**Hand-over: full-size bipedal humanoid robot for teaching**

I visited a university robotics department that also runs a public science hall. They want a walking humanoid, on two legs and with working hands, for courses, guided tours and research. With their partner sites we expect 60 a year.

What they need:
- Height 1,700 mm, so that it works at normal tables and visitors meet it at eye level.
- Mass 48 kg, so that two people can lift it.
- 44 driven axes, which their motion course is written around.
- Each arm lifts 3 kg, also at full stretch for a few seconds. The fingers alone must hold a 0.5 kg bottle.
- It squats until the knees are bent 90 degrees, bows 40 degrees at the waist, and turns its trunk 35 degrees to either side.
- It runs on a 48 V battery through a 45-minute lesson.
- The teacher must be able to cut all motor power from across the room, while the computer goes on logging.

It works indoors, on flat floors, in ordinary dust. Visitors will touch it, so no cable may hang where a hand can catch it. The site technicians have hex keys and a small arbor press, and want to change a failed joint drive themselves.

On money: I promised a build cost below 45,000 euros at 60 a year. Special tooling for the whole project has to stay below 40,000 euros.

On our side: we are a small machine shop that builds robot drives, and two fitters will assemble everything. They can't hand-fit each joint.

**Design reasoning**

**What the weight asks of the joints**

I plan with 57 kg: about 51 kg of robot, which is my running estimate, and 3 kg in each hand. The leg is 420 mm from hip to knee, 370 mm from knee to ankle and 100 mm from there to the floor.

- Squat, knees at 90 degrees, feet under the hips: each knee stands 278 mm off the line of load. 28.5 kg × 9.81 × 0.278 m = 78 N m.
- One leg: the hip lies 105 mm off the middle. 57 × 9.81 × 0.105 = 59 N m in hip roll.
- Leaning to the toe edge, 151 mm ahead of the ankle: 84 N m. To the side edge, at most 37 mm out: 21 N m.
- Arm at full stretch, load 604 mm from the shoulder: 3 × 9.81 × 0.604 = 18 N m, and about 29 N m with the arm's own weight.

**Where the 44 axes go**

Six per leg place a foot freely, and seven per arm leave the elbow free to move while the hand stays put. Three each for waist and neck make 32. The other 12 give each hand six: one per finger and two for the thumb. Hip roll and pitch cross in one point, and so do ankle pitch and roll, which keeps the leg's equations short.

**One drive in six diameters**

Two fitters face 1,920 body drives a year, so all 32 share one layout: a strain-wave reducer, a frameless motor, a hollow shaft, two encoder rings and a driver board under the rear cap. A planetary set would need at least two stages for 81:1 and would add backlash to every step.

One size everywhere would be simplest. But the largest reducer and motor weigh 1.235 kg, and 32 of them are 39.5 kg, which leaves 8.5 kg for all the rest of the robot. Six diameters, from 40 to 97 mm, bring these parts to about 19 kg. Neighbouring sizes share bearings, encoder rings and boards, so there are only three families of those.

The 97 mm drive gives 78 N m rated and 169 peak at hip roll, hip pitch and knee. The squat's 78 takes all of the rating, on an estimated mass. Ankle pitch has 42 rated and 91 peak, and ankle roll 9.6 and 34, so both edge cases are short-time loads. The toe edge's 84 comes within a tenth of the peak and must be worked out again with the final mass.

**Knees and ankles driven from above**

A knee drive on the knee axis needs no linkage. But at 420 mm below the hip instead of 140, its reducer and motor add 1.235 × (0.42² − 0.14²) = 0.19 kg m² to each swinging leg. I put it high in the thigh and drive the knee through equal 32 mm levers and a rod. The levers stand 50 degrees above square with the leg straight and 50 below at full bend, well short of dead centre.

Peak torque at either end pulls the rod with 169 / (0.032 × cos 50°) = 8.2 kN. Its eye leaves 64 mm² of 7075 aluminium: 128 MPa. The ankle works the same way with 25 mm levers. At 70 degrees its rod sees 10.6 kN on 30 mm², or 355 MPa, so that rod is steel.

**A waist that turns past the hips**

With yaw lowest, the roll drive would swing round with the trunk and meet the hip drums before 30 degrees. So roll comes first, fixed to the pelvis behind the waist. Yaw and then pitch follow. The pitch drive sits 82 mm above its axis, on the left one of two chest plates, and works through a rod. A brace between the plates carries the rod's thrust across.

Bowing 40 degrees with both loaded arms stretched out takes about 100 N m. The drive gives 84 rated and 194 peak.

**Arms that borrow their peak torque**

The shoulder drives give 19.8 N m rated and 42 peak against 29. The elbow needs 10.6 N m for the load alone, against 6.6 and 23. Wrist roll needs 3.2, again for the load alone, against 2.8 and 4.8. Sizing for continuous holding would put larger drives along most of the arm, and the brief asks for seconds at full stretch. With only the forearm level the elbow carries the same 10.6, so its holding time there has to be worked out too.

A 100 N linear servo in the palm bends each finger, and a crossed link curls the tip. A small gear motor swings the thumb, which carries a linear servo of its own.

**Bones to mill, covers to print**

The frame is milled and turned, mostly from 7075 in the limbs, pelvis and waist and mostly from 6061 in the chest and neck. Our own machines make it without special tools.

The tooling limit settles the covers. Moulds for all of them would mean dozens of tools for 60 robots a year. I spend the money on the two torso shells, the largest covers, moulded in ABS with tapered flanks. The rest are printed in PA12 nylon powder, with walls of about 2 mm.

**Power, stop and cables**

The battery holds 48 V × 10 Ah = 480 Wh, so a 45-minute lesson may draw 640 W on average. It slides into the chest from behind. A radio receiver opens one relay ahead of all six motor supplies; the computer is fed before that relay. Supply and CAN pass from drive to drive, through hollow shafts and rubber bushes.

**Building around pressed pivots**

Each drive is built and tested aside, then screwed into its ring. Waist, legs, chest, neck and arms follow, and the covers go on section by section along the way. The strap lugs wait until the neck is on, because they would stand in the way of its hex keys. In the legs, the bore behind each pivot bearing stays open until its journal is home, so that a sleeve can back the inner ring. Then a hub cap closes it.

**Check against the note**

- Height: met, 1,700 mm with the knees slightly bent; 1,710 mm with straight legs.
- Mass: missed. I estimate 51.0 kg, 3.0 kg over. Before release the milled frame must lose that much through deeper pockets; where it can spare the metal at peak torque has to be worked out, and it costs milling time.
- 44 axes: met.
- Walking: not shown. My sums are for standing; the torques and speeds of a step have to be worked out, then tested.
- 3 kg per arm: within peak torque at full stretch. How long the motors stand it is to be tested.
- 0.5 kg finger grip: to be tested; I expect about 5 N at a fingertip. Heavier loads must rest on the palm.
- Squat: met in its angles. The knee bends to 100 degrees; at 90, with the feet flat under the hips, the ankle stands at 49 of its 50. How long the knee drive holds it is to be tested. Bow: met, 45. Trunk turn: met, about 43 before the shells touch.
- Lesson on one charge: to be tested.
- Remote stop: provided, to be tested. There are no brakes, so the robot sags when power goes and must be supported. Closed torso shells would keep a strap from the shoulder beam, so a lug on each side of the neck is screwed to the beam and stands through an opening in the shells' seam. A strap that leans out 20 degrees from it clears the ears. If one strap catches three times the loaded robot's weight, 57 × 9.81 × 3 = 1.7 kN, the lug's upright takes about 14 N m on 392 mm³, or 36 MPa. Its 6 mm foot is the weaker part: as it tips on its outer edge, each screw holds it with 2.0 kN, 9 mm from the upright. That makes 18 N m on 84 mm³, or about 220 MPa, where 7075 yields near 500. Before release the robot still needs a wheeled gantry whenever it stands, whose straps follow the 230 mm of a squat, leave the head and arms room and yet catch a sagging robot, and drivers that short their motors when the supply goes, so that raised arms sink slowly; both have to be worked out and tested.
- Dust: to be tested. Cables: missed. At the neck, waist, hips, knees, ankles and wrists they run uncovered, so they need guards before release, and so do gaps that can pinch a visitor's fingers. The guarded cables are then to be tested over the full swing of every joint.
- Changing drives: to be tested. The hip roll and hip pitch drives need the press, because the leg must come out first and the hip cheek sits on a pressed bearing.
- No hand-fitting: not shown. The pivot bearings' seats are drawn with 0.01 mm of interference; their tolerances have to be set.
- Cost: neither the build nor the two moulds are costed; both need quotes, against 45,000 and 40,000 euros. The shared drive layout, the two moulds only and the printed covers serve it.

One trade-off remains: the shells hold waist roll to about 20 degrees and backward bend to 6, and the rod cover stops the hand at 48 degrees outward. A further fault stays open: full peak torque at the ends of travel overloads pivot bearings: the outer ankle bearing would see about 9 kN against a static rating near 3.7, the knee's inner one 6 against 5, the waist's right one 4.4 against 3.7 and the wrist's outer one 2.9 against 1.5. At full peak the ankle and wrist bearings would be overloaded well before the ends, so the controller must cap torque by joint angle: the rod alone may load a bearing to nine tenths of its static rating. At the ends that leaves about 33 N m at the ankle, 126 at the knee, 146 at the waist and 3.8 at the wrist. The squat's 78 and the bow's 100 stay within it, and within 15 degrees of upright the ankle keeps its full 91. The 3.2 of a load in the hand leaves 0.6 for the hand's own weight, which has to be worked out. The rods are still sized for the full peak. The model doesn't have the open changes yet: its frame still has the shallower pockets, and it includes neither the gantry, nor drivers that short their motors, nor the guards, nor the torque cap.

design.py (build123d, millimetres) builds the pieces and their assembly, and ends with product, the parts list, where each made piece names the folder of its shop programs. Its other words: bodies: what moves as one, the first standing still; joins: how the copies of a body hold; joints: a tree, each at 0 in the pose drawn; loops: pins that close a linkage; couples: gears, screws, belts and cables; cables: drawn only; order: each copy with the way it comes from, and how far; show: about six seconds of the product at work; yearly: how many are made in a year; spec: the ratings, loads, sizes and flows of such a product; drives: what moves each axis; tools: tool points with their payload; balances: it walks, flies, swims or balances. Part 1 of 4:

FILE: design.py
"""T170A, a 1.7 m biped with 44 driven axes. It faces +y; pieces of a pair are drawn for the right side, in their link's own frame."""
import math
from bisect import bisect
from collections import defaultdict
from contextlib import contextmanager
from functools import cache
from itertools import accumulate, pairwise
from typing import NamedTuple

from build123d import *


# ---------------------------------------------------------------- skeleton
HEIGHT = 1700
HIP_X, THIGH, SHIN, ANKLE_Z = 105, 420, 370, 100
HIP_BEND, KNEE_BEND = 8, 18
ANKLE_BEND = KNEE_BEND - HIP_BEND
HIP_Z = ANKLE_Z + SHIN * math.cos(math.radians(ANKLE_BEND)) + THIGH * math.cos(math.radians(HIP_BEND))
KNEE_DRIVE, ANKLE_DRIVE = 140, 105  # below the hip, below the knee
WAIST_Z, BOW_Z, BOW_DRIVE = 1040, 1092, 82  # roll axis, pitch axis, pitch module above that axis
SHOULDER_X, SHOULDER_Z = 174, 1385
UPPER_ARM, ARM_SEAM, FOREARM, FOREARM_SEAM, WRIST_DRIVE = 245, 125, 250, 92, 128
ARM_SPREAD, ELBOW_BEND = 7, 13
NOD_Z, TILT_Z = 1452, 1499  # neck pitch and roll axes

HIP = Pos(HIP_X, 0, HIP_Z)
THIGH_AT = HIP * Rot(HIP_BEND, 0, 0)
SHIN_AT = THIGH_AT * Pos(0, 0, -THIGH) * Rot(-KNEE_BEND, 0, 0)
ANKLE = SHIN_AT * Pos(0, 0, -SHIN) * Rot(ANKLE_BEND, 0, 0)
SHOULDER = Pos(SHOULDER_X, 0, SHOULDER_Z)
ARM_AT = SHOULDER * Rot(0, -ARM_SPREAD, 0)
FOREARM_AT = ARM_AT * Pos(0, 0, -UPPER_ARM) * Rot(ELBOW_BEND, 0, 0)
WRIST = FOREARM_AT * Pos(0, 0, -FOREARM)

# ---------------------------------------------------------------- skin
WALL, SEAM = 2.2, 0.5  # cover wall and the gap between two covers
# Rows from the top down: z, x from, x to, y from, y to, fullness (2 an ellipse, 6 nearly square).
HEAD_ROWS = [(HEIGHT, -78, 78, -71, 124, 2.35), (1610, -78, 78, -76, 130, 2.35), (1570, -77, 77, -70, 132, 2.35), (1535, -72, 72, -48, 132, 2.35),
             (1510, -63, 63, -18, 131, 2.4), (1492, -53, 53, 12, 128, 2.6), (1478, -37, 37, 40, 121, 2.8)]
SHOULDER_ROWS = [(41, -39, 40, -47, 47, 4.5), (-8, -39, 40, -47, 47, 4.5), (-40, -40, 42, -47, 47, 4), (-80, -41, 40, -45, 45, 3.4), (0.5 - ARM_SEAM, -39, 37, -42, 42, 3)]
BICEPS_ROWS = [(-0.5 - ARM_SEAM, -38, 36, -41, 41, 3), (-165, -36, 33, -37, 37, 3), (-195, -34, 31, -33, 33, 3.2), (-216, -30, 29, -30, 30, 3.6), (-231, -29, 28, -30, 30, 3.6)]
ELBOW_ROWS = [(38, -42, 42, -38, 38, 4), (-8, -44, 42, -38, 38, 4), (-45, -42, 40, -36, 36, 3.2), (0.5 - FOREARM_SEAM, -37, 36, -32, 32, 2.6)]
WRIST_ROWS = [(-0.5 - FOREARM_SEAM, -36, 34, -32, 32, 2.6), (-130, -33, 34, -32, 32, 3), (-170, -28, 32, -29, 29, 2.8), (-216, -23, 31, -26, 26, 2.6)]
BLISTER_ROWS = [(-93, 14, 45, -24, 24, 4), (-104, 8, 50, -30, 30, 4.5), (-128, 6, 54, -31, 31, 4.5), (-170, 12, 54, -27, 27, 4.5), (-250, 18, 53, -24, 24, 4.5), (-264, 20, 51, -21, 21, 4.5), (-273, 24, 46, -12, 12, 4)]
PALM_ROWS = [(-52.5, -14, 21, -30, 30, 4.5), (-66, -13, 22, -36, 36, 5), (-84, -12, 23, -39, 39, 5), (-104, -11, 22, -40, 40, 5), (-118, -11, 20, -39, 39, 5)]
THIGH_ROWS = [(6, -44, 92, -54, 60, 2.7), (-30, -52, 98, -66, 70, 2.6), (-62, -57, 101, -74, 77, 2.5), (-95, -59, 100, -79, 82, 2.5), (-140, -55, 95, -77, 83, 2.5),
              (-200, -51, 86, -64, 81, 2.5), (-262, -45, 72, -46, 73, 2.8), (-322, -40, 63, -29, 67, 3.3), (-343, -38, 63, -25, 65, 3.4)]
KNEECAP_ROWS = [(48, -38, 47, -40, 52, 3), (20, -42, 52, -44, 60, 3), (-5, -44, 56, -44, 61, 3), (-34, -40, 50, -40, 50, 3)]
CALF_ROWS = [(-36, -40, 42, -42, 44, 2.6), (-62, -48, 50, -53, 50, 2.6), (-103, -51, 54, -60, 53, 2.6), (-156, -49, 53, -58, 51, 2.6), (-190, -46, 51, -54, 48, 2.7),
             (-222, -41, 48, -48, 44, 2.9), (-252, -37, 45.5, -44, 41, 3.4), (-296, -31, 44, -41, 36, 3.5)]
SHOE_ROWS = [(-33, -36, 36, -55, 53, 3), (-42, -39, 39, -63, 76, 2.8), (-50, -41, 41, -68, 108, 2.7), (-58, -43, 43, -71, 144, 2.7), (-70, -44, 44, -73, 163, 2.8), (-84, -44, 44, -72, 164, 2.8), (-96, -41, 41, -66, 158, 2.8)]
# The torso is eight-sided: z, half width, half width of its flat front and back, back, front.
TORSO_ROWS = [(1455, 78, 44, -30, 18), (1449, 108, 56, -46, 33), (1440, 128, 66, -60, 46), (1424, 134, 72, -78, 61), (1400, 134, 76, -92, 78), (1365, 134.5, 77, -100, 90), (1310, 137, 78, -106, 97),
              (1268, 135, 78, -109, 96), (1215, 123, 78, -108, 92), (1160, 108, 76, -100, 80), (1110, 94, 72, -84, 64), (1080, 85, 65, -65, 50), (1057, 77, 58, -40, 32)]


def outline(z, x0, x1, y0, y1, n):
    """A rounded section at height z, in two halves that meet on a diagonal."""
    a, b = (x1 - x0) / 2, (y1 - y0) / 2
    fine = [(a * math.cos(t) ** (2 / n), b * math.sin(t) ** (2 / n)) for t in (k * math.pi / 800 for k in range(400))] + [(0, b)]
    run = [0, *accumulate(math.dist(p, q) for p, q in pairwise(fine))]
    quarter = [fine[0]]
    for s in (run[-1] * k / 8 for k in range(1, 8)):
        i = bisect(run, s) - 1
        quarter.append(tuple(p + (q - p) * (s - run[i]) / (run[i + 1] - run[i]) for p, q in zip(fine[i], fine[i + 1])))
    half = quarter + [fine[-1]] + [(-x, y) for x, y in quarter[:0:-1]]
    ring = [Vector(x0 + a + way * x, y0 + b + way * y, z) for way in (1, -1) for x, y in half] * 2
    way = lambda k: (8 * (ring[k + 1] - ring[k - 1]) - ring[k + 2] + ring[k - 2]) / 12
    return Wire([Edge.make_spline(ring[k:k + 17], [way(k), way(k + 16)], parameters=list(range(17)), scale=False) for k in (3, 19)])


def half_octagon(way, past, z, half, flat, back, front):
    """The torso's section in front of its seam (way 1) or behind it: a flat face, flanks that taper for the mould, and blended facets between them."""
    flank, taper = (front - back) * (0.22 + max(1270 - z, 0) / 1800) + way * (back + front) / 2, 0.03 + (max(z - 1400, 0) / 140) ** 2
    right = [Vector(half + past * taper, -way * past, z), Vector(half - flank * taper, way * flank, z), Vector(flat, front if way > 0 else back, z)]
    corners, reach = right + [Vector(-p.X, p.Y, z) for p in right[::-1]], (right[2] - right[1]).length
    ends, edges = [corners[0]], []
    for k, share in enumerate((0.24, 0.14, 0.14, 0.24), 1):
        a, b = (corners[k] + (q - corners[k]).normalized() * min(reach * share, (q - corners[k]).length * 0.45) for q in (corners[k - 1], corners[k + 1]))
        edges += [Edge.make_line(ends[-1], a), Edge.make_bezier(a, corners[k], b)]
        ends.append(b)
    return Wire([*edges, Edge.make_line(ends[-1], corners[5]), Edge.make_line(corners[5], corners[0])])


def even(rows, count=22):
    """Rows at even steps, on curves that pass through the given ones and never overshoot them."""
    steps = [math.hypot(b[0] - a[0], max(abs(v - u) for u, v in zip(a[1:5], b[1:5]))) for a, b in pairwise(rows)]
    rates = [[(v - u) / h for u, v in zip(a, b)] for (a, b), h in zip(pairwise(rows), steps)]
    slopes = [rates[0], *([2 * p * q / (p + q) if p * q > 0 else 0 for p, q in zip(a, b)] for a, b in pairwise(rates)), rates[-1]]
    out = []
    for i in range(count):
        s, k = i * sum(steps) / (count - 1), 0
        while k < len(steps) - 1 and s > steps[k]:
            s, k = s - steps[k], k + 1
        t, h = s / steps[k], steps[k]
        out.append([(1 + 2 * t) * (1 - t) ** 2 * a + t * (1 - t) ** 2 * h * p + t * t * (3 - 2 * t) * b + t * t * (t - 1) * h * q for a, b, p, q in zip(rows[k], rows[k + 1], slopes[k], slopes[k + 1])])
    return out


def inset(rows, wall, signs=(1, -1, 1, -1)):
    """The same rows, a wall further in."""
    near = [(rows[max(k - 1, 0)], rows[min(k + 1, len(rows) - 1)]) for k in range(len(rows))]
    return [(r[0], *(r[i] + s * wall * math.hypot(1, (b[i] - a[i]) / (b[0] - a[0])) for i, s in enumerate(signs, 1)), *r[5:]) for r, (a, b) in zip(rows, near)]


def crowned(row, depth, across, along, first):
    """Rows that round off the top: across and along are the shares of its width and depth that the rounding takes; it starts so far out."""
    z, x0, x1, y0, y1, n = row
    a, b = (x1 - x0) / 2, (y1 - y0) / 2
    return [(z - depth * (1 - math.sqrt(1 - f * f)), x0 + a * across * (1 - f), x1 - a * across * (1 - f), y0 + b * along * (1 - f), y1 - b * along * (1 - f), n)
            for f in (first, 0.35, 0.5, 0.65, 0.78, 0.88, 0.95, 0.99, 1)]


def skin(rows, wall=0.0, crown=None, ends=(1, 1)):
    """A smooth solid through rows. With a wall, the room inside it; ends says how far that runs past the top and the bottom, or stops short of them."""
    rows = inset(rows, wall)
    if wall:
        rows[0], rows[-1] = (rows[0][0] + (-wall if crown else ends[0]), *rows[0][1:]), (rows[-1][0] - ends[1], *rows[-1][1:])
    if crown:
        rows = crowned(rows[0], crown[0] - wall, *crown[1:]) + rows[1:]
    return Solid.make_loft([outline(*r) for r in even(rows, 30 if crown else 16)])


def half_torso(way, wall=0.0):
    rows = inset(TORSO_ROWS, wall, (-1, -0.4, 1, -1))
    if wall:
        rows[0], rows[-1] = (rows[0][0] - wall, *rows[0][1:]), (rows[-1][0] - 1, *rows[-1][1:])
    return Solid.make_loft([half_octagon(way, 1 + wall, *r) for r in even(rows, 26)])


HEAD_CROWN, SHOULDER_CROWN, ELBOW_CROWN = (72, 1, 1, 0.1), (38, 0.85, 0.3, 0.2), (38, 0.16, 0.9, 0.2)


# ---------------------------------------------------------------- features that many pieces share
PITCH = {2: 0.4, 2.5: 0.45, 3: 0.5, 4: 0.7, 5: 0.8, 6: 1, 8: 1.25}  # ISO metric coarse
FREE_HOLE = {2: 2.4, 2.5: 2.9, 3: 3.4, 4: 4.5, 5: 5.5, 6: 6.6}
HEAD = {2: 3.8, 2.5: 4.5, 3: 5.5, 4: 7, 5: 8.5, 6: 10}  # ISO 4762
HEAD_HOLE = {2: 4.2, 2.5: 5.1, 3: 6.2, 4: 7.6, 5: 9.2, 6: 11}
SLIP, TIGHT, LEAD = 0.04, 0.02, 0.4  # play on a pilot, interference of a press fit, lead-in chamfer
WAYS = {"+x": (1, 0, 0), "-x": (-1, 0, 0), "+y": (0, 1, 0), "-y": (0, -1, 0), "+z": (0, 0, 1), "-z": (0, 0, -1)}
CUT = Mode.SUBTRACT


class Hub(NamedTuple):
    """A circle that an outline wraps."""
    u: float
    v: float
    r: float


def profile(*corners):
    """A face from corners in counter-clockwise order: (u, v), (u, v, fillet radius) or a Hub."""
    wraps, lines, edges = [c.r if isinstance(c, Hub) else 0 for c in corners], [], []
    for (a, ra), (b, rb) in pairwise([*zip(corners, wraps), (corners[0], wraps[0])]):
        run = Vector(b[0] - a[0], b[1] - a[1])
        out = run.normalized().rotate(Axis.Z, -math.degrees(math.acos((ra - rb) / run.length)))
        lines.append([Vector(*a[:2]) + out * ra, Vector(*b[:2]) + out * rb])
    ways = [(b - a).normalized() for a, b in lines]
    for k, c in enumerate(corners):
        if len(c) > 2 and not wraps[k]:
            back = c[2] * math.tan(math.radians(ways[k - 1].get_angle(ways[k])) / 2)
            lines[k - 1][1], lines[k][0] = lines[k - 1][1] - ways[k - 1] * back, lines[k][0] + ways[k] * back
    for k, c in enumerate(corners):
        if len(c) > 2:
            edges.append(Edge.make_tangent_arc(lines[k - 1][1], ways[k - 1], lines[k][0]))
        if (lines[k][1] - lines[k][0]).length > 1e-6:
            edges.append(Edge.make_line(*lines[k]))
    return Face(Wire(edges))


def mirrored(*half):
    """A face that is symmetric about u = 0, from the corners of its right half, bottom to top."""
    return profile(*half, *(Hub(-c.u, c.v, c.r) if isinstance(c, Hub) else (-c[0], *c[1:]) for c in half[::-1] if c[0]))


def disc(u, v, r):
    return Face(Wire.make_circle(r, Plane((u, v, 0))))


def panel(u0, u1, v0, v1, r=0):
    return profile(*((u, v, r) if r else (u, v) for u, v in ((u0, v0), (u1, v0), (u1, v1), (u0, v1))))


def blended(r, *faces):
    """The faces as one, with its inside corners rounded."""
    with BuildSketch() as plan:
        add(faces)
        offset(amount=r)
        offset(amount=-r)
    return plan.sketch


def prism(axis, a, b, face):
    """The face drawn out along an axis from a to b. Its u, v are y, z along x; x, z along y; x, y along z."""
    plane = {"x": Plane.YZ.offset(a), "y": Plane.XZ.offset(-a), "z": Plane.XY.offset(a)}[axis]
    return Solid.extrude(plane.location * face.face(), Vector(WAYS["+" + axis]) * (b - a))


def slab(axis, a, b, *faces, mode=Mode.ADD):
    add([prism(axis, a, b, f) for f in faces], mode=mode)


def facing(way, x=0, y=0, z=0, clock=None):
    """A place whose z points that way, and whose x points to clock."""
    return Plane((x, y, z), x_dir=WAYS[clock or ("+y" if way[1] == "x" else "+x")], z_dir=WAYS[way]).location


def circle_of(count, across, start=0.5):
    """Spots on a bolt circle; start is in pitches from the x axis."""
    return tuple((across / 2 * math.cos(t), across / 2 * math.sin(t)) for t in (2 * math.pi * (k + start) / count for k in range(count)))


def grid_of(us, vs):
    return tuple((u, v) for u in us for v in vs)


def section(*corners):
    """A half section to revolve about z, from (diameter, z) or (diameter, z, chamfer)."""
    spots, out = [Vector(c[0] / 2, 0, c[1]) for c in corners], []
    for k, (p, c) in enumerate(zip(spots, corners)):
        out += [p + (q - p).normalized() * c[2] for q in (spots[k - 1], spots[(k + 1) % len(spots)])] if len(c) > 2 else [p]
    return Face(Wire.make_polygon(out))


def turned(*corners):
    return Solid.revolve(section(*corners), 360, Axis.Z)


def holes(at, spots, *steps, lead=0):
    """Stepped holes that go down from a face: each step is a diameter and the depth that it reaches."""
    tops = [0, *(depth for _, depth in steps)]
    wall = [p for (d, depth), top in zip(steps, tops) for p in ((d, -top), (d, -depth))]
    tool = turned((0, 0), *([(steps[0][0] + 2 * lead, 0), (steps[0][0], -lead)] if lead else wall[:1]), *wall[1:], (0, -tops[-1]))
    add([tool.moved(at * Pos(*p)) for p in spots], mode=CUT)


def bore(at, *steps, lead=LEAD):
    holes(at, [(0, 0)], *steps, lead=lead)


def journal(at, d, length, shoulder, rise):
    """A bearing's journal on a shoulder that touches the inner ring only; at lies on the shoulder."""
    add(turned((0, -rise), (shoulder, -rise), (shoulder, 0), (d + TIGHT / 2, 0), (d + TIGHT / 2, length, LEAD), (0, length)).moved(at))


class Screws(NamedTuple):
    """Cap screws across a joint face, whose z points to their heads; grip is what lies under a head. Every thread in metal is set with medium threadlocker."""
    at: Location
    spots: tuple
    m: float
    length: float
    grip: float

    def moved(self, by):
        return self._replace(at=by * self.at)


def screws_on(way, level, spots, m, length, grip):
    """Screws whose heads look that way from a face at that level; spots are u, v as for prism."""
    at = facing(way, **{way[1]: level})
    own = [(at.inverse() * Pos(*p[:"xyz".index(way[1])], level, *p["xyz".index(way[1]):])).position for p in spots]
    return Screws(at, tuple((round(p.X, 6), round(p.Y, 6)) for p in own), m, length, grip)


def clearance(s, sunk=0):
    """The holes that the screws pass, with counterbores of that depth."""
    holes(s.at * Pos(0, 0, s.grip + sunk), s.spots, *([(HEAD_HOLE[s.m], sunk)] if sunk else []), (FREE_HOLE[s.m], s.grip + sunk))


def tapped(s, through=0):
    """The threads that the screws go into: through that thickness, or blind with room for the tap's lead."""
    deep = s.length - s.grip + 2 * PITCH[s.m]
    holes(s.at, s.spots, *([(s.m, through)] if through else [(s.m, deep), (s.m - PITCH[s.m], deep + 2 * PITCH[s.m])]))


def other_hand(shape):
    with BuildPart() as left:
        add(shape.mirror(Plane.YZ))
    return left.part


# ---------------------------------------------------------------- joint modules: the output face is z = 0, the motor lies below it
class Family(NamedTuple):
    """What two neighbouring sizes share: rotor bearings, encoder rings and driver board."""
    name: str
    bearing: str
    journal: float
    race: float
    shaft_bore: float
    tube: float
    tube_bore: float
    board: float
    screw_circle: float
    screw: float
    cap: float
    leads: float
    socket: tuple  # a window's width and height, and its distance from the axis
    sensors: tuple  # from the axis, the output's and the rotor's; each lies over the pole track of its ring

    seat = property(lambda f: seat_for(f.bearing))
    cable_way = property(lambda f: f.tube_bore + 1.5)  # the hole for its cable bush
    ground = property(lambda f: (f.journal * 1.002 - 1, f.journal + TIGHT / 2))  # the rotor shaft's seats for cam and bearings


SMALL = Family("S", "6700", 10, 15, 7, 6.5, 5, 28, 25, 2, 7, 3.5, (8, 5.5, 9.5), (6.1, 8))
MEDIUM = Family("M", "6702", 15, 21, 11, 10, 8, 46, 42, 2, 8, 4.2, (14, 7, 16.5), (8.3, 11))
LARGE = Family("L", "6704", 20, 27, 15, 14, 12, 63, 58, 2.5, 9, 6.2, (14, 7, 23.5), (10.3, 13))
PROUD, RECESS = 1.5, 1  # the output hub stands out of the gear ring, and so deep in its link
REGISTER = 1.5  # the shield's lip stands so deep in the gear ring
RACE_WIDTH, BEARING_WALL, ENCODER_ROOM, BOARD, CAP_WALL, SHIELD_RIM, PIN_HEIGHT, POLE_TRACK = 4, 4.8, 4, 1.2, 1.2, 2, 2, 1.5


class Module(NamedTuple):
    d: float  # over the gear ring
    body: float  # over the motor, which is the pilot
    gear: float  # depth of the gear ring's back
    flange: float
    stator: tuple  # outside, bore, length
    hub: float  # the output's pilot
    out: tuple  # output screws: count, thread, circle, depth of thread
    hold: tuple  # mounting screws: count, thread, length, length of the module's own
    family: Family
    grams: tuple  # reducer, stator, magnets

    mount = property(lambda s: s.gear + s.flange)
    circle = property(lambda s: (s.d + s.body) / 2)
    seat = property(lambda s: s.mount - 0.5 - s.hold[3])
    hub_depth = property(lambda s: s.out[3] + 1)
    stator_top = property(lambda s: s.gear + BEARING_WALL + 0.5)
    wall = property(lambda s: s.stator_top + s.stator[2] + 0.5)
    back = property(lambda s: s.wall + BEARING_WALL + ENCODER_ROOM)
    length = property(lambda s: s.back + s.family.cap)
    magnet_seat = property(lambda s: s.family.journal + 3 if s.d < 50 else s.stator[1] - 7)
    cup = property(lambda s: s.stator[0] - 2)
    lead_way = property(lambda s: max(s.family.race / 2 + 0.8 + s.family.leads / 2, s.stator[1] / 2 - 0.5))  # the phase leads' hole, from the axis
    pin = property(lambda s: 2 if s.d < 60 else 3 if s.d < 90 else 4)
    own_screws = property(lambda s: Screws(Pos(0, 0, -s.gear), circle_of(s.hold[0] // 2, s.circle, 0), s.hold[1], s.hold[3], s.gear - s.seat))
    mount_screws = property(lambda s: Screws(Pos(0, 0, -s.mount), circle_of(s.hold[0], s.circle), s.hold[1], s.hold[2], s.mount - s.seat))
    cap_screws = property(lambda s: Screws(Pos(0, 0, -s.back) * Rot(180, 0, 0), circle_of(3, s.family.screw_circle, 0.5), s.family.screw, 8 if s.d < 60 else 10, 4.5 if s.d < 60 else 5.5))

    def out_screws(self, grip):
        return Screws(Location(), circle_of(self.out[0], self.out[2]), self.out[1], max(n for n in (5, 6, 8, 10, 12, 14, 16, 20) if n <= grip + self.out[3] - 0.5), grip)


M40 = Module(40, 31, 12.5, 4, (28, 17, 8), 24, (4, 2.5, 17, 5), (4, 2, 16, 12), SMALL, (70, 22, 3))
M52 = Module(52, 42, 14.5, 4.5, (38, 23, 10), 31, (8, 2, 27.5, 4.5), (6, 2.5, 20, 14), SMALL, (140, 48, 11))
M60 = Module(60, 49, 17.5, 4.5, (45, 27, 12), 38, (6, 3, 30, 6), (6, 2.5, 22, 16), MEDIUM, (220, 78, 17))
M70 = Module(70, 57, 19.5, 5, (53, 31, 14), 45, (6, 3, 36, 6), (6, 3, 25, 16), MEDIUM, (340, 125, 25))
M80 = Module(80, 66, 21.5, 5, (62, 37, 16), 52, (8, 4, 42, 7), (8, 3, 30, 20), LARGE, (490, 195, 34))
M97 = Module(97, 81, 24.5, 6, (76, 46, 20), 64, (8, 5, 52, 8), (8, 4, 30, 20), LARGE, (820, 360, 55))
MODULES, FAMILIES = (M40, M52, M60, M70, M80, M97), (SMALL, MEDIUM, LARGE)
SEAL_WIDTH, SEAL_DEPTH, SEAL_SQUEEZE, RUNNING = 2.5, 2, 0.3, 0.03


def module_seat(m, at, thick, blind=False):
    """The pilot bore and the threads of the ring that carries a module; at is the module's place."""
    bore(at * Pos(0, 0, -m.mount), (m.body + SLIP, thick))
    tapped(m.mount_screws.moved(at), 0 if blind else thick)


def output_face(m, at, thick, grip, way=None, lead=0.3):
    """The recess, pin hole, screw holes and cable way of a link that is that thick over a module's output."""
    under = at * Pos(0, 0, -RECESS) * Rot(180, 0, 0)
    bore(under, (m.hub + SLIP, RECESS), (way or m.family.cable_way, RECESS + thick), lead=lead)
    holes(under * Pos(0, 0, -RECESS), [(m.out[2] / 2, 0)], (m.pin + 0.1, PIN_HEIGHT + 0.5))
    clearance(m.out_screws(grip).moved(at), thick - grip)


def make_housing(m):
    f, rim = m.family, m.family.screw_circle - 2.5 * m.family.screw
    floor = m.wall + BEARING_WALL
    with BuildPart() as housing:
        revolve(section((m.stator[0] + 2, -m.gear, 0.3), (m.d, -m.gear, 0.3), (m.d, -m.mount, 0.3), (m.body, -m.mount), (m.body, -m.back, LEAD), (rim, -m.back), (rim, -floor),
                        (f.race - 1.5, -floor), (f.race - 1.5, -m.wall - RACE_WIDTH), (f.seat, -m.wall - RACE_WIDTH), (f.seat, -m.wall, 0.3),
                        (m.stator[0] + SLIP, -m.wall), (m.stator[0] + SLIP, -m.gear - SHIELD_RIM), (m.stator[0] + 2, -m.gear - SHIELD_RIM)), Axis.Z)
        tapped(m.own_screws, m.flange)
        holes(Pos(0, 0, -m.gear), m.mount_screws.spots, (FREE_HOLE[m.hold[1]], m.flange))
        tapped(m.cap_screws)
        holes(Pos(0, 0, -m.wall), [(m.lead_way, 0)], (f.leads, m.back - m.wall))
    return housing.part


def make_shield(m):
    """Carries the front bearing, keeps the grease from the motor and centres the reducer."""
    f, top, foot, pilot = m.family, -m.gear, -m.gear - BEARING_WALL, m.stator[0] + 2 - SLIP
    with BuildPart() as shield:
        revolve(section((f.race - 1.5, top), (m.cup + 1, top), (m.cup + 1, top + REGISTER), (pilot, top + REGISTER, 0.3), (pilot, top - SHIELD_RIM, 0.3), (f.race + 4, top - SHIELD_RIM), (f.race + 4, foot),
                        (f.seat, foot, 0.3), (f.seat, foot + RACE_WIDTH), (f.race - 1.5, foot + RACE_WIDTH)), Axis.Z)
    return shield.part


def make_rotor_shaft(m):
    f, nose, tail = m.family, -m.hub_depth - 1.5, -m.wall - BEARING_WALL - 1.2
    (cam, seat), end, front = f.ground, f.journal - 1, -m.gear - BEARING_WALL
    with BuildPart() as shaft:
        revolve(section((f.shaft_bore, nose), (cam, nose, 0.3), (cam, -m.gear), (seat, -m.gear, 0.3), (seat, front), (f.journal + 1.5, front), (f.journal + 1.5, -m.stator_top),
                        (m.magnet_seat - SLIP, -m.stator_top, 0.3), (m.magnet_seat - SLIP, 0.5 - m.wall), (f.journal + 1.5, 0.5 - m.wall), (f.journal + 1.5, -m.wall), (seat, -m.wall),
                        (seat, -m.wall - RACE_WIDTH - 0.4, 0.3), (end - SLIP, -m.wall - RACE_WIDTH - 0.4), (end - SLIP, tail), (f.shaft_bore, tail)), Axis.Z)
    return shaft.part


def make_encoder_tube(m):
    """Turns with the output: it brings its angle back to the board and keeps the cables off the rotor."""
    f = m.family
    with BuildPart() as tube:
        revolve(section((f.tube_bore, -0.2, 0.3), (f.tube + 2, -0.2), (f.tube + 2, -1.5), (f.tube - SLIP, -1.5),
                        (f.tube - SLIP, -m.back - BOARD - 0.5, 0.2), (f.tube_bore, -m.back - BOARD - 0.5)), Axis.Z)
    return tube.part


def make_module_cap(m):
    """Drawn from the housing's back, z outward. Three posts press the board down; two windows open on its sockets."""
    f, s = m.family, m.cap_screws._replace(at=Location())
    post, roof, (wide, high, out) = HEAD_HOLE[f.screw] / 2 + 0.9, f.cap - CAP_WALL, f.socket
    with BuildSketch() as room:
        Circle(m.body / 2 - CAP_WALL)
        with PolarLocations(f.screw_circle / 2 + 10 - post, 3, 60):
            SlotOverall(20, 2 * post, mode=CUT)
        offset(amount=-1.6)
        offset(amount=1.6)
    with BuildPart() as cap:
        revolve(section((0, 0), (m.body - 0.2, 0), (m.body - 0.2, f.cap, 0.5), (0, f.cap)), Axis.Z)
        extrude(room.sketch, roof, mode=CUT)
        slab("z", 0, BOARD, disc(0, 0, m.body / 2 - CAP_WALL), mode=CUT)
        slab("z", roof, f.cap, disc(0, 0, f.tube_bore / 2 + 0.75), *(Rot(0, 0, turn) * panel(-wide / 2, wide / 2, out - high / 2, out + high / 2, 1.6) for turn in (30, 150)), mode=CUT)
        clearance(s, f.cap - s.grip)
    return cap.part


def make_driver_board(f):
    with BuildPart() as board:
        with BuildSketch():
            Circle(f.board / 2)
            Circle(f.tube / 2 + 0.5, mode=CUT)
            with PolarLocations(f.screw_circle / 2 + 5 - FREE_HOLE[f.screw] / 2, 3, 60):
                SlotOverall(10, FREE_HOLE[f.screw], mode=CUT)
        extrude(amount=BOARD)
    return board.part


def make_gear_ring(m):
    """The reducer's circular spline, in one with the outer ring of its crossed-roller bearing."""
    race, top, foot = m.hub + 2 * SEAL_WIDTH, -PROUD - SEAL_DEPTH, -m.hub_depth
    with BuildPart() as ring:
        revolve(section((race, -PROUD), (m.d, -PROUD, 0.5), (m.d, -m.gear, 0.3), (m.stator[0] + 2, -m.gear), (m.stator[0] + 2, REGISTER - m.gear), (m.cup + 0.4, REGISTER - m.gear),
                        (m.cup + 0.4, foot - 0.5), (race - 2, foot - 0.5), (race - 2, foot - RUNNING), (race + 2 * RUNNING, foot - RUNNING),
                        (race + 2 * RUNNING, top - 0.5 + RUNNING), (m.hub + 1, top - 0.5 + RUNNING), (m.hub + 1, top), (race, top)), Axis.Z)
        spots = m.own_screws.spots + m.mount_screws.spots
        holes(Pos(0, 0, -m.seat), spots, (FREE_HOLE[m.hold[1]], m.gear - m.seat))
        notch = panel(m.circle / 2 - HEAD_HOLE[m.hold[1]] / 2, m.d, -HEAD_HOLE[m.hold[1]] / 2, HEAD_HOLE[m.hold[1]] / 2, 1)
        slab("z", -m.seat, 0, *(Rot(0, 0, math.degrees(math.atan2(v, u))) * notch for u, v in spots), mode=CUT)
    return ring.part


def make_flexspline(m):
    """The flexible cup, in one with the bearing's inner ring and the output hub, which has a pin to clock its link."""
    f, race, top, foot = m.family, m.hub + 2 * SEAL_WIDTH, -PROUD - SEAL_DEPTH - 0.5, -m.hub_depth
    with BuildPart() as cup:
        revolve(section((f.tube + 2.2, 0), (m.hub, 0, 0.3), (m.hub, top), (race, top), (race, foot), (m.hub, foot), (m.hub, foot - 0.7), (m.cup, foot - 0.7), (m.cup, 0.3 - m.gear), (m.cup - 1, 0.3 - m.gear),
                        (m.cup - 1, foot - 1.2), (f.tube, foot - 1.2), (f.tube, -1.5), (f.tube + 2.2, -1.5)), Axis.Z)
        holes(Location(), circle_of(m.out[0], m.out[2]), (m.out[1], m.out[3]))
        slab("z", 0, PIN_HEIGHT, disc(m.out[2] / 2, 0, m.pin / 2))
    return cup.part


def make_wave_generator(m):
    """The elliptical cam in its flexible bearing, drawn round."""
    top, foot, d = -m.hub_depth - 1.5, 0.3 - m.gear, m.cup - 1 - 2 * RUNNING
    with BuildPart() as cam:
        revolve(section((m.family.journal - 1, top), (m.family.journal + 2, top), (m.family.journal + 3, (top + foot) / 2), (d * 0.75, (top + foot) / 2), (d * 0.75, top - 1), (d, top - 1), (d, foot), (m.family.journal - 1, foot)), Axis.Z)
    return cam.part


def make_ring(inside, outside, top, foot):
    with BuildPart() as ring:
        revolve(section((inside, top), (outside, top), (outside, foot), (inside, foot)), Axis.Z)
    return ring.part


def make_lip_seal(m):
    return make_ring(m.hub - 2 * SEAL_SQUEEZE, m.hub + 2 * SEAL_WIDTH, -PROUD, -PROUD - SEAL_DEPTH)


def make_stator(m):
    outside, inside, _ = m.stator
    with BuildPart() as stator:
        top, foot = -m.stator_top, -m.wall
        revolve(section((inside + 1, top), (outside - 1.5, top, 0.8), (outside - 1.5, top - 2), (outside, top - 2), (outside, foot), (inside + 1, foot), (inside + 1, foot + 2), (inside, foot + 2), (inside, top - 2), (inside + 1, top - 2)), Axis.Z)
    return stator.part


def make_magnet_ring(m):
    return make_ring(m.magnet_seat, m.stator[1] - 0.8, -m.stator_top - 1, 1.5 - m.wall)


def make_rotor_encoder(f):
    """A pole ring on a hub, round the output's ring; z = 0 is the housing's back."""
    inside, outside = 2 * f.sensors[1] - POLE_TRACK, 2 * f.sensors[1] + POLE_TRACK
    with BuildPart() as ring:
        revolve(section((f.journal - 1, -3.7), (outside, -3.7), (outside, -1.4), (inside, -1.4), (inside, -2.8), (f.journal - 1, -2.8)), Axis.Z)
    return ring.part


def make_output_encoder(f):
    return make_ring(f.tube, 2 * f.sensors[0] + POLE_TRACK, -1.4, -2.5)


def make_cable_bush(f):
    """Lines a hole that cables pass; z = 0 is under its flange."""
    with BuildPart() as bush:
        revolve(section((f.tube_bore, 0.8, 1), (f.tube_bore + 3.5, 0.8), (f.tube_bore + 3.5, 0), (f.cable_way + 0.2, 0), (f.cable_way + 0.2, -4), (f.tube_bore, -4)), Axis.Z)
    return bush.part


def make_bearing_ring(inside, outside, width, inner):
    """One ring of a ball bearing that stands on z = 0; the balls go with the outer one."""
    split = inside + 0.32 * (outside - inside)
    return make_ring(inside, split, width, 0) if inner else make_ring(split + 0.4, outside, width, 0)


def make_cap_screw(m, length):
    """ISO 4762."""
    with BuildPart() as screw:
        revolve(section((0, m), (HEAD[m], m, m / 10), (HEAD[m], 0), (m, 0), (m, -length), (0, -length)), Axis.Z)
        with BuildSketch(Plane.XY.offset(m)):
            RegularPolygon({2: 1.5, 2.5: 2, 3: 2.5, 4: 3, 5: 4, 6: 5}[m] / 2, 6, major_radius=False)
        extrude(amount=-m / 2, mode=CUT)
    return screw.part


# ---------------------------------------------------------------- pivots and rods
BEARINGS = {"6700": (10, 15, 4), "6702": (15, 21, 4), "6704": (20, 27, 4), "6901": (12, 24, 6), "6902": (15, 28, 7), "6202": (15, 35, 11), "6004": (20, 42, 12)}


class Rod(NamedTuple):
    """A crank-and-rod drive's sizes; each eye has a flanged bush on a low-head shoulder screw"""
    name: str
    throw: float
    pin: float
    thread: float
    thread_length: float
    thick: float
    eye: float
    shank: float
    head: float  # its height
    flange: float  # the bush's


HEAVY_ROD, ANKLE_ROD, WRIST_ROD = Rod("12", 32, 12, 8, 8, 8, 11, 13, 3, 20), Rod("10", 25, 10, 6, 6, 6, 8.5, 10, 2, 18), Rod("5", 14, 5, 3, 3, 3, 5.5, 6, 1.5, 10)
BUSH_WALL, BUSH_FLANGE, PIN_SUNK = 1, 1, 1.5


def behind(name):
    """The bore of the shoulder behind a bearing: it touches the outer ring only."""
    return BEARINGS[name][1] - 4


def seat_for(name):
    return BEARINGS[name][1] - TIGHT / 2


def bearing_seat(at, name, thick):
    bore(at, (seat_for(name), BEARINGS[name][2]), (behind(name), thick))


def pin_hole(r, at, through=0):
    deep = PIN_SUNK + r.thread_length + 2 * PITCH[r.thread]
    bore(at, (r.pin + SLIP, PIN_SUNK), *([(r.thread, through)] if through else [(r.thread, deep), (r.thread - PITCH[r.thread], deep + 2 * PITCH[r.thread])]), lead=0)


def make_rod(r, length):
    """It hangs from its upper eye, along -y."""
    with BuildPart() as rod:
        neck = r.eye * 1.6
        slab("z", 0, r.thick, mirrored(Hub(0, -length, r.eye), (r.shank / 2, neck - length, r.eye), (r.shank / 2, -neck, r.eye), Hub(0, 0, r.eye)))
        holes(Pos(0, 0, r.thick), [(0, 0), (0, -length)], (r.pin + 2 * BUSH_WALL, r.thick), lead=0.3)
    return rod.part


def make_bush(r):
    with BuildPart() as bush:
        outside = r.pin + 2 * BUSH_WALL + 2 * TIGHT
        revolve(section((r.pin + SLIP, 0), (r.flange, 0), (r.flange, BUSH_FLANGE), (outside, BUSH_FLANGE), (outside, BUSH_FLANGE + r.thick), (r.pin + SLIP, BUSH_FLANGE + r.thick)), Axis.Z)
    return bush.part


def make_shoulder_screw(r):
    under = BUSH_FLANGE + r.thick + 0.2
    with BuildPart() as screw:
        revolve(section((0, under + r.head), (r.pin + 4, under + r.head, 0.4), (r.pin + 4, under), (r.pin, under), (r.pin, -PIN_SUNK), (r.thread, -PIN_SUNK), (r.thread, -PIN_SUNK - r.thread_length), (0, -PIN_SUNK - r.thread_length)), Axis.Z)
        with BuildSketch(Plane.XY.offset(under + r.head)):
            RegularPolygon(r.pin / 4, 6, major_radius=False)
        extrude(amount=-r.head, mode=CUT)
    return screw.part


def make_crank(m, r, thick, grip, stop=None):
    """On a module's output, with its pin on the +x side. stop: a stud that meets the rod short of its dead centre."""
    with BuildPart() as crank:
        slab("z", -RECESS, thick, profile(Hub(0, 0, m.hub / 2 + 3), Hub(r.throw, 0, r.eye)) if r.throw + r.eye > m.hub / 2 + 3.5 else disc(0, 0, r.throw + r.eye))
        if stop:
            slab("z", thick, thick + BUSH_FLANGE + r.thick, disc(*stop))
        output_face(m, Rot(0, 0, 180), thick, grip)
        pin_hole(r, Pos(r.throw, 0, thick), thick + RECESS if thick < 12 else 0)
    return crank.part


def make_pin(d, top, foot):
    with BuildPart() as pin:
        revolve(section((0, top), (d, top, 0.2), (d, foot, 0.2), (0, foot)), Axis.Z)
    return pin.part


def make_hub_cap(d, name):
    """Pressed from outside into the bore behind that bearing."""
    seat = behind(name)
    with BuildPart() as cap:
        revolve(section((d / 5, -1.8), (seat + 4 * TIGHT, -1.8, 0.3), (seat + 4 * TIGHT, 0), (d, 0), (d, 2, 0.6), (d * 0.74, 2), (d * 0.7, 1.2), (d * 0.45, 1.2), (d * 0.41, 0.4), (d / 5, 0.4)), Axis.Z)
    return cap.part


# ---------------------------------------------------------------- pelvis and waist, in the robot's frame
PELVIS_Z, BEAM_TOP, DRUM_TOP, DRUM, CAN_BORE, RING = 968, 990, 1040, 92, 88, 11
HIP_YAW = facing("-z", z=85, clock="+y")  # in the hip's frame
WAIST_ROLL = facing("+y", y=-51, z=WAIST_Z)
WAIST_YAW = facing("+z", z=WAIST_Z + 5 + M80.mount, clock="-y")
WAIST_BRACKET_Y = -51 - M97.mount
WAIST_BRACKET_SCREWS = screws_on("-z", BEAM_TOP, grid_of((-47, -36, 36, 47), (WAIST_BRACKET_Y - RING / 2,)) + grid_of((-44, 44), (-58,)), 5, 20, 12)
IMU_SCREWS = Screws(facing("-z", y=-58, z=PELVIS_Z + 16), grid_of((-17, 17), (0,)), 3, 8, 3)
BELT_SCREWS = Screws(facing("+z", z=BEAM_TOP), grid_of((-70, 70), (-72,)), 3, 8, 3)
CAN_LENGTH, CAN_COLLAR, LID, LID_PRESS = 34, 9, 3, 0.09
DRUM_PORTS = {side: Pos(side * HIP_X, 0, DRUM_TOP - 9) * Rot(0, 0, -side * 45) * facing("-y", y=-DRUM / 2) for side in (1, -1)}  # for the legs' cables
IMU_PORT = Pos(24, -51, BEAM_TOP)
CAN_SET_SCREWS = [Rot(0, 0, turn) * facing("-y", y=-M97.body / 2 - 5, z=CAN_COLLAR / 2) for turn in (-40, 40)]
CHEST_PLATE_X, CHEST_PLATE, LEVER, POST_FLANGE = 36.5, 10, 8, 8.5
LEVER_EYE, LEVER_BASE, BUTTRESS = 9.5, 28, 17  # the waist lever's radius round its pin, and its base across and fore and aft
BOW_BEARING, BOW_BOSS_X, BOW_EYE = "6202", 33.5, 21  # the chest's pivot: its bearings, the face of their bosses and the radius round them
BOW_LEVER = 12.5  # the waist lever points so far above level, the middle of its swing


def make_pelvis():
    drums = [disc(x, 0, DRUM / 2) for x in (HIP_X, -HIP_X)]
    beam = blended(7, mirrored((62, -98, 30), (HIP_X + 20, -50, 20), (HIP_X + 20, 0), (62, 0), (52, -35, 9)), *drums)
    with BuildPart() as pelvis:
        slab("z", PELVIS_Z, BEAM_TOP, beam)
        slab("z", BEAM_TOP, 1002, panel(-56, 56, -46, -37, 4))
        slab("z", BEAM_TOP, DRUM_TOP, *drums)
        slab("z", PELVIS_Z, PELVIS_Z + 16, panel(-30, 30, -76, -42, 7), mode=CUT)  # the attitude sensor's bay
        for side in (1, -1):
            at = Pos(side * HIP_X, 0, HIP_Z) * HIP_YAW
            top = at.position.Z + M80.mount + 10
            bore(facing("-z", side * HIP_X, z=PELVIS_Z), (M80.d + 1, at.position.Z + M80.mount - PELVIS_Z))
            bore(Pos(side * HIP_X, 0, DRUM_TOP), (CAN_BORE, DRUM_TOP - top))
            module_seat(M80, at, 10)
            bore(DRUM_PORTS[side], (MEDIUM.cable_way, 4), lead=0)
        clearance(WAIST_BRACKET_SCREWS, 10)
        tapped(IMU_SCREWS, BEAM_TOP - PELVIS_Z - 16)
        bore(IMU_PORT, (SMALL.cable_way, BEAM_TOP - PELVIS_Z - 16), lead=0)
        tapped(BELT_SCREWS)
    return pelvis.part


def make_waist_bracket():
    with BuildPart() as bracket:
        slab("y", WAIST_BRACKET_Y - RING, WAIST_BRACKET_Y, mirrored((53, BEAM_TOP), (53, BEAM_TOP + 16, 6), Hub(0, WAIST_Z, M97.d / 2)))
        slab("z", BEAM_TOP, BEAM_TOP + 14, *(panel(a, b, WAIST_BRACKET_Y, -51) for a, b in ((36, 53), (-53, -36))))  # feet that reach under the torso's weight
        module_seat(M97, WAIST_ROLL, RING)
        tapped(WAIST_BRACKET_SCREWS)
    return bracket.part


def make_drive_can():
    """Shields a rear module's motor and plugs; two set screws hold it on the motor's body."""
    with BuildPart() as can:
        revolve(section((M97.body + 0.1, 0, LEAD), (DRUM, 0, 0.5), (DRUM, CAN_LENGTH), (CAN_BORE, CAN_LENGTH, 0.3), (CAN_BORE, CAN_COLLAR), (M97.body + 0.1, CAN_COLLAR)), Axis.Z)
        for at in CAN_SET_SCREWS:
            bore(at * Pos(0, 0, 0.5), (3, 6.5), lead=0)
    return can.part


def make_lid():
    """Pressed in; a blade under its chamfered rim lifts it."""
    with BuildPart() as lid:
        revolve(section((0, LID), (DRUM, LID, 0.8), (DRUM, 0, 0.6), (CAN_BORE + LID_PRESS, 0), (CAN_BORE + LID_PRESS, -3, LEAD), (CAN_BORE - 3, -3), (CAN_BORE - 3, 1.2), (0, 1.2)), Axis.Z)
    return lid.part


class Tee(NamedTuple):
    """A flange on one module's output (z = 0) whose web is the ring of the next; that one's axis runs along y."""
    first: Module
    second: Module
    reach: float
    flange: float
    grip: float
    web: float
    waist: float  # where the web widens to the ring

    seat = property(lambda t: facing("+y", y=t.web / 2 + t.second.mount, z=t.reach, clock="+z"))
    screws = property(lambda t: t.first.out_screws(t.grip))


def tee(t, window=0, clock=0):
    """window: the height of the opening by which the cable leaves the output's bore; without one, the bore is wider than the web."""
    flat = t.first.hub / 2 + 1.5
    slab("z", -RECESS, t.flange, disc(0, 0, flat + 1.5) & panel(-flat, flat, -t.first.d, t.first.d))
    slab("y", -t.web / 2, t.web / 2, mirrored((flat, 0), (flat, t.waist, 10), Hub(0, t.reach, t.second.d / 2)))
    module_seat(t.second, t.seat, t.web)
    output_face(t.first, Rot(0, 0, clock), t.flange, t.grip, None if window else 3 * t.web)
    if window:
        half = t.first.family.tube_bore / 2 + 4.5
        slab("y", -t.web / 2, t.web / 2, panel(-half, half, t.flange, t.flange + window, min(window / 2 - 0.4, 3.5)), mode=CUT)


WAIST_TEE = Tee(M97, M80, 51, 10, 4.5, 10, 15)


def make_waist_yoke():
    """Drawn on the roll module's output."""
    with BuildPart() as yoke:
        tee(WAIST_TEE)
    return yoke.part


def bow_pin():
    return facing("+x", LEVER / 2, HEAVY_ROD.throw * math.cos(math.radians(BOW_LEVER)), BOW_Z + HEAVY_ROD.throw * math.sin(math.radians(BOW_LEVER)))


def make_waist_post():
    """On the yaw output: two lugs carry the chest's pivot, and a lever takes its rod."""
    foot, pin = WAIST_YAW.position.Z, bow_pin().position
    back, heel = pin.Y - LEVER_EYE, pin.Z - HEAVY_ROD.eye - 1
    front, tall = back + BUTTRESS, pin.Z + LEVER_EYE - foot
    base = panel(-LEVER_BASE / 2, LEVER_BASE / 2, back, front)
    with BuildPart() as post:
        slab("z", foot - RECESS, foot + POST_FLANGE, blended(4, disc(0, 0, 36) & panel(-32, 32, -40, 35), base))
        for side in (1, -1):
            slab("x", side * 24, side * 32, mirrored((14, foot), Hub(0, BOW_Z, 14)))
            journal(facing("+x" if side > 0 else "-x", side * BOW_BOSS_X, z=BOW_Z), 15, BEARINGS[BOW_BEARING][2], 20, BOW_BOSS_X - 32)
        slab("x", -LEVER / 2, LEVER / 2, profile((back, foot), (front, foot), (front, heel + 1.5, 6), Hub(pin.Y, pin.Z, LEVER_EYE)))
        slab("z", foot, heel, base)  # the lever's base, which passes under the rod's eye
        slab("x", -LEVER_BASE / 2, 0, profile((back, foot), (front, foot), Hub(back + BUTTRESS / 2, pin.Z - 1, BUTTRESS / 2)))  # its buttress
        holes(WAIST_YAW * Pos(0, 0, tall), M80.out_screws(4).spots[3:5], (HEAD[4] + 2, tall - POST_FLANGE))  # ways for two screws
        output_face(M80, WAIST_YAW, POST_FLANGE, 4)
        pin_hole(HEAVY_ROD, bow_pin(), (LEVER + LEVER_BASE) / 2)
    return post.part


# ---------------------------------------------------------------- hip, in its own frame
HIP_ROLL, HIP_PITCH = facing("+y", y=-61), facing("-x", -43, clock="-y")
HIP_RING_Y, HIP_PLATE_X, YOKE, HIP_CHEEK_X = -61 - M97.mount, -43 + M97.mount, 10, 65
BRACKET_TOP = 11  # its thickness over the yaw output
HIP_CHEEK_SCREWS = Screws(facing("+x", HIP_CHEEK_X, -56.5), grid_of((0,), (-13, 0, 13)), 5, 14, 4.5)
HIP_CAN_SCREWS = Screws(facing("-x", HIP_PLATE_X + RING), circle_of(4, M97.circle, 0), 3, 14, 7.5)


def make_hip_bracket():
    top, under, half, back = HIP_YAW.position.Z + RECESS, HIP_YAW.position.Z - BRACKET_TOP, 30, HIP_RING_Y - RING
    with BuildPart() as bracket:
        slab("x", -half, half, profile((0, top), (-32, top, 20), (back, 58), (back, 45), (HIP_RING_Y, 45), (HIP_RING_Y, 50), (-60, 50, 20), (-34, under, 12), (0, under)))
        slab("z", under, top, disc(0, 0, half))
        slab("y", back, HIP_RING_Y, profile((half, 56), (-half, 56), (-half, 40, 9), Hub(0, 0, M97.d / 2), (half, 40, 9)))
        module_seat(M97, HIP_ROLL, RING)
        output_face(M80, HIP_YAW, BRACKET_TOP, BRACKET_TOP)
    return bracket.part


def make_hip_yoke():
    back, arm, half = -61 - RECESS, -43 + RECESS, M97.hub / 2 + 3
    with BuildPart() as yoke:
        slab("y", back, -61 + YOKE, profile((arm - 11, -half), (30, -half, 20), (HIP_CHEEK_X, -20), (HIP_CHEEK_X, 20), (30, half, 20), (arm - 11, half)))
        slab("x", arm - 11, arm, profile((back, half), (back, -half), Hub(0, 0, half)))
        output_face(M97, HIP_ROLL, YOKE, 4.5, 30)
        slab("y", -54.5, -61 + YOKE, panel(-5, 5, -half, half), mode=CUT)  # cable ways
        slab("z", -3.5, 3.5, profile((arm - 11, 0), (arm - 11, -59), (arm, -59), (arm, -39), (arm - 5.5, -39), (arm - 5.5, 0)), mode=CUT)
        bore(facing("-x", arm, -55.5), (6.5, -arm - 10), lead=0)
        output_face(M97, HIP_PITCH, YOKE, 4.5, 18)
        bore(HIP_PITCH * Pos(0, 0, YOKE), (36, 2.5))
        tapped(HIP_CHEEK_SCREWS)
    return yoke.part


def make_hip_cheek():
    with BuildPart() as cheek:
        slab("x", HIP_CHEEK_X, HIP_CHEEK_X + YOKE, profile((-62, 20), (-62, -20), Hub(0, 0, 23)))
        bearing_seat(facing("-x", HIP_CHEEK_X), "6902", YOKE)
        clearance(HIP_CHEEK_SCREWS, 5.5)
    return cheek.part


HIP_CAN, HIP_CAN_PORT = HIP_CHEEK_X - HIP_PLATE_X - RING, facing("-y", y=-48, z=49)
HIP_CAN_AT = facing("+x", HIP_PLATE_X + RING)


def make_hip_can():
    """Covers the pitch motor and carries the journal for the yoke's cheek."""
    end = HIP_CAN - 2
    with BuildPart() as can:
        revolve(section((M97.body + 0.1, 0, LEAD), (96, 0, 0.5), (96, end, 2), (18, end), (18, HIP_CAN), (15 + TIGHT / 2, HIP_CAN), (15 + TIGHT / 2, HIP_CAN + 7, LEAD), (9, HIP_CAN + 7), (9, end - 5), (M97.body + 0.1, end - 5)), Axis.Z)
        tapped(HIP_CAN_SCREWS.moved(HIP_CAN_AT.inverse()))
        for k in range(18):  # vents
            bore(Rot(0, 0, 20 * k) * facing("-y", y=-48, z=25), (7.5, 9), lead=0)
        bore(HIP_CAN_PORT, (LARGE.cable_way, 9), lead=0)  # for the cables
    return can.part


# ---------------------------------------------------------------- thigh
KNEE_OUT_X, KNEE_LEVER = -6, 50  # with the leg straight, the levers point so far above the thigh's square
KNEE_MODULE = facing("-x", KNEE_OUT_X, z=-KNEE_DRIVE, clock="-y")
THIGH_PLATE_X, THIGH_BAR, SHIN_PLATE, KNEE_CHEEK = KNEE_OUT_X + M97.mount, (12, 47), (-16, 11), (-43, -29)
KNEE_POST, KNEE_LEDGE = (-9, 11, 45 - THIGH, 77 - THIGH), (4, 6)  # the cheek's post in y and z; how far the ledge over it stands out, and its height
KNEE_PIN = (20 + TIGHT / 2, 20 + 2 * TIGHT)  # in the bearings and in the shin
KNEE_CHEEK_SCREWS = Screws(facing("-x", THIGH_BAR[0]), grid_of((0,), (THIGH - 68, THIGH - 54)), 6, 50, 38)
THIGH_EARS, THIGH_FOOT = grid_of((-28, 52), (-204,)), ((0, -326),)  # where the shells are screwed on

def make_thigh_frame():
    r, back = M97.d / 2, THIGH_PLATE_X + RING
    bar = profile((-20, -192, 6), (-20, -225, 20), (-10, -290, 60), (-10, -345, 20), (-22, -385, 20), Hub(0, -THIGH, 31), (31, -370, 20), (50, -345, 20), (50, -290, 60), (40, -225, 20), (40, -192, 6))
    plate = profile((31, -70), (-31, -70), (-31, -98, 12), Hub(0, -KNEE_DRIVE, r), (-35, -182, 12), (-35, -212, 7), (-10, -226), (34, -226), (59, -213, 7), (59, -196, 7), (42, -180, 12), Hub(0, -KNEE_DRIVE, r), (31, -98, 12))
    plate = blended(7, plate, bar)
    with BuildPart() as frame:
        slab("x", HIP_PLATE_X, HIP_PLATE_X + RING, mirrored((31, -80), (31, -42, 12), Hub(0, 0, r)))
        slab("x", HIP_PLATE_X, back, panel(-31, 31, -104, -35) - disc(0, 0, r + 1.5) - disc(0, -KNEE_DRIVE, r + 1.5))
        slab("x", THIGH_PLATE_X, back, plate)
        slab("x", *THIGH_BAR, bar)
        slab("x", back, THIGH_BAR[1], blended(7, disc(0, -KNEE_DRIVE, r), panel(-20, 40, -205, -KNEE_DRIVE)))  # a collar round the knee motor leads the rod's moment into the bar
        slab("x", THIGH_BAR[0] - KNEE_LEDGE[0], THIGH_BAR[0], panel(*KNEE_POST[:2], KNEE_POST[3], KNEE_POST[3] + KNEE_LEDGE[1]))  # takes the cheek's thrust off its screws
        slab("x", *THIGH_BAR, panel(-31, 31, -THIGH - 32, -THIGH - 26), mode=CUT)  # a flat, so that the jaws hold enough of its length
        slab("x", THIGH_BAR[0] + 6, THIGH_BAR[1], profile((-12, -214, 7), (-3, -315, 7), (42, -315, 7), (33, -214, 7)), mode=CUT)
        slab("x", HIP_PLATE_X, back, panel(-20, 20, -79, -61, 7), mode=CUT)
        module_seat(M97, HIP_PITCH, RING)
        module_seat(M97, KNEE_MODULE, THIGH_BAR[1] - THIGH_PLATE_X, blind=True)
        clearance(HIP_CAN_SCREWS, 3.5)
        bearing_seat(facing("-x", THIGH_BAR[0], z=-THIGH), "6004", THIGH_BAR[1] - THIGH_BAR[0])
        tapped(KNEE_CHEEK_SCREWS)
        holes(facing("+x", back), THIGH_EARS, (3, RING))
        for s in (*COVER_SCREWS["Thigh outer"][1:], *COVER_SCREWS["Thigh inner"][1:]):
            tapped(s)
        tapped(*COVER_SCREWS["Kneecap"])
    return frame.part


def make_knee_cheek():
    """The fork's inner side; its post bridges to the thigh frame behind the rod."""
    post = panel(*KNEE_POST, 5)
    with BuildPart() as cheek:
        slab("x", *KNEE_CHEEK, profile((11, 77 - THIGH, 5), (-9, 77 - THIGH, 5), (-9, 42 - THIGH, 12), Hub(0, -THIGH, 29), (11, 42 - THIGH, 12)))
        slab("x", KNEE_CHEEK[1], THIGH_BAR[0], post)
        bearing_seat(facing("+x", KNEE_CHEEK[1], z=-THIGH), "6004", KNEE_CHEEK[1] - KNEE_CHEEK[0])
        clearance(KNEE_CHEEK_SCREWS, THIGH_BAR[0] - KNEE_CHEEK[0] - KNEE_CHEEK_SCREWS.grip)
    return cheek.part


def make_knee_pin():
    """Pressed through the shin up to its collar; z runs outward."""
    (d, tight), ends = KNEE_PIN, (KNEE_CHEEK[1] - 12, THIGH_BAR[0] + 12)
    with BuildPart() as pin:
        revolve(section((13, ends[0]), (d, ends[0], 0.6), (d, KNEE_CHEEK[1]), (25, KNEE_CHEEK[1]), (25, SHIN_PLATE[0]), (tight, SHIN_PLATE[0]), (tight, SHIN_PLATE[1]), (d, THIGH_BAR[0]), (d, ends[1], 0.6), (13, ends[1])), Axis.Z)
    return pin.part


# ---------------------------------------------------------------- shin, ankle and foot
ANKLE_OUT_X = 23
ANKLE_MODULE = facing("+x", ANKLE_OUT_X, z=-ANKLE_DRIVE)
SHIN_END, ARCH, FORK_HALF, LEDGE = 80 - SHIN, 52 - SHIN, 20, 5
FORK_X, ANKLE_ARM_X, ANKLE_FLAT, FORK_ARM, ANKLE_ARM = -35, 41, 31, 10, 13
FORK_SCREWS = Screws(facing("-z", z=SHIN_END), grid_of((-9, 4), (-13, 13)), 5, 30, 20)
ANKLE_ARM_SCREWS = Screws(facing("+x", 22, 9, SHIN_END), grid_of((0,), (-21, -10.5)), 5, 30, 21)
ANKLE_ROLL = facing("+y", y=31)
BLOCK_BACK, POST, SOLE = -32, 9, (3 - ANKLE_Z, 11 - ANKLE_Z)
POST_SCREWS = Screws(facing("-z", z=SOLE[1]), grid_of((-17, 17), (-34.5, 1 + POST / 2 - BLOCK_BACK)), 5, 14, 2.7)
SHOE_SCREWS = Screws(facing("-z", z=SOLE[1]), grid_of((-11, 11), (-122, 49)), 3, 8, 4)
SHIN_BACK, SHIN_FRONT = -32, 22
FOOT_OUTPUT = ANKLE_ROLL * Rot(0, 0, 90)


def knee_pin_at():
    turn = math.radians(KNEE_LEVER)
    return facing("-x", SHIN_PLATE[0], HEAVY_ROD.throw * math.cos(turn), HEAVY_ROD.throw * math.sin(turn))


def make_shin_frame():
    pin, half = knee_pin_at().position, SHIN_FRONT
    with BuildPart() as frame:
        slab("x", *SHIN_PLATE, profile((half, SHIN_END), (half, -152, 12), Hub(0, -ANKLE_DRIVE, 46), (half, -58, 12), (half, -26, 12), Hub(pin.Y, pin.Z, 11), Hub(0, 0, 29), (-half, -30, 12), (-half, -58, 12),
                                       Hub(0, -ANKLE_DRIVE, 46), (SHIN_BACK, -144, 12), (SHIN_BACK, -262, 10), (-FORK_HALF, SHIN_END)))
        slab("x", SHIN_PLATE[1], THIGH_BAR[0], disc(0, 0, 12.5))
        slab("x", *SHIN_PLATE, panel(-20, 10, -244, -160, 7), mode=CUT)
        bore(facing("-x", SHIN_PLATE[0]), (20, THIGH_BAR[0] - SHIN_PLATE[0]))
        bore(facing("+x", SHIN_PLATE[1], z=-ANKLE_DRIVE), (M80.d + 2, SHIN_PLATE[1] - ANKLE_OUT_X + M80.mount))
        module_seat(M80, ANKLE_MODULE, ANKLE_OUT_X - M80.mount - SHIN_PLATE[0])
        pin_hole(HEAVY_ROD, knee_pin_at())
        tapped(FORK_SCREWS)
        for s in (*COVER_SCREWS["Calf outer"], *COVER_SCREWS["Calf inner"]):
            tapped(s)
    return frame.part


def make_ankle_fork():
    """The arch over the ankle block, with the fork's inner arm; a ledge takes the outer arm's thrust off its screws."""
    out = FORK_X - FORK_ARM
    with BuildPart() as fork:
        slab("y", -FORK_HALF, FORK_HALF, profile((out, -SHIN), (FORK_X, -SHIN), (FORK_X, ARCH, 16), (22, ARCH), (22, SHIN_END - LEDGE), (22 + LEDGE, SHIN_END - LEDGE), (22 + LEDGE, SHIN_END),
                                                 (-22, SHIN_END), (-24, ARCH + 16, 8), (out, ARCH - 4, 16)))
        slab("x", out, FORK_X, disc(0, -SHIN, FORK_HALF))
        bearing_seat(facing("+x", FORK_X, z=-SHIN), "6902", FORK_ARM)
        clearance(FORK_SCREWS, SHIN_END - ARCH - FORK_SCREWS.grip)
        for y in (0, -2 * ANKLE_ARM_SCREWS.at.position.Y):  # the same fork serves both legs
            tapped(ANKLE_ARM_SCREWS.moved(Pos(0, y)))
    return fork.part


def make_ankle_arm():
    """The fork's outer arm; its foot reaches the arch in front of the rod."""
    out = ANKLE_ARM_X + ANKLE_ARM
    with BuildPart() as arm:
        slab("x", ANKLE_ARM_X, out, profile((20, 97 - SHIN, 3), (-6, 97 - SHIN, 3), Hub(0, -SHIN, 22), (20, 30 - SHIN, 20)))
        slab("x", 22, ANKLE_ARM_X, panel(-1, 20, ARCH + 1, SHIN_END - LEDGE))
        bore(facing("-x", ANKLE_ARM_X, z=-SHIN), (seat_for("6202"), BEARINGS["6202"][2]), (behind("6902"), ANKLE_ARM))  # the bearing beside the rod is a 6202 behind the same cap
        clearance(ANKLE_ARM_SCREWS, out - 22 - ANKLE_ARM_SCREWS.grip)
    return arm.part


ANKLE_PIN = facing("+x", ANKLE_FLAT, -ANKLE_ROD.throw)


def make_ankle_block():
    """A cup round the roll motor, with journals for the fork and the heel post."""
    front = 31 - M60.mount
    with BuildPart() as block:
        slab("y", BLOCK_BACK, front, panel(-ANKLE_FLAT, ANKLE_FLAT, -30, 30, 20))
        journal(facing("-x", FORK_X), 15, 7, 18, -FORK_X - ANKLE_FLAT)
        journal(facing("+x", ANKLE_ARM_X), 15, BEARINGS["6202"][2], 18, ANKLE_ARM_X - ANKLE_FLAT)
        journal(facing("-y", y=BLOCK_BACK - 1), 15, 7, 18, 1)
        module_seat(M60, ANKLE_ROLL, M60.length - M60.mount + 0.5, blind=True)
        slab("y", BLOCK_BACK, 31 - M60.length + 2, panel(-40, 16, -40, -11, 4.5), panel(-40, 16, 11, 40, 4.5), mode=CUT)  # for the plugs
        pin_hole(ANKLE_ROD, ANKLE_PIN)
    return block.part


def foot_post():
    return mirrored((26, SOLE[1]), (20, -40, 30), Hub(0, 0, 29))
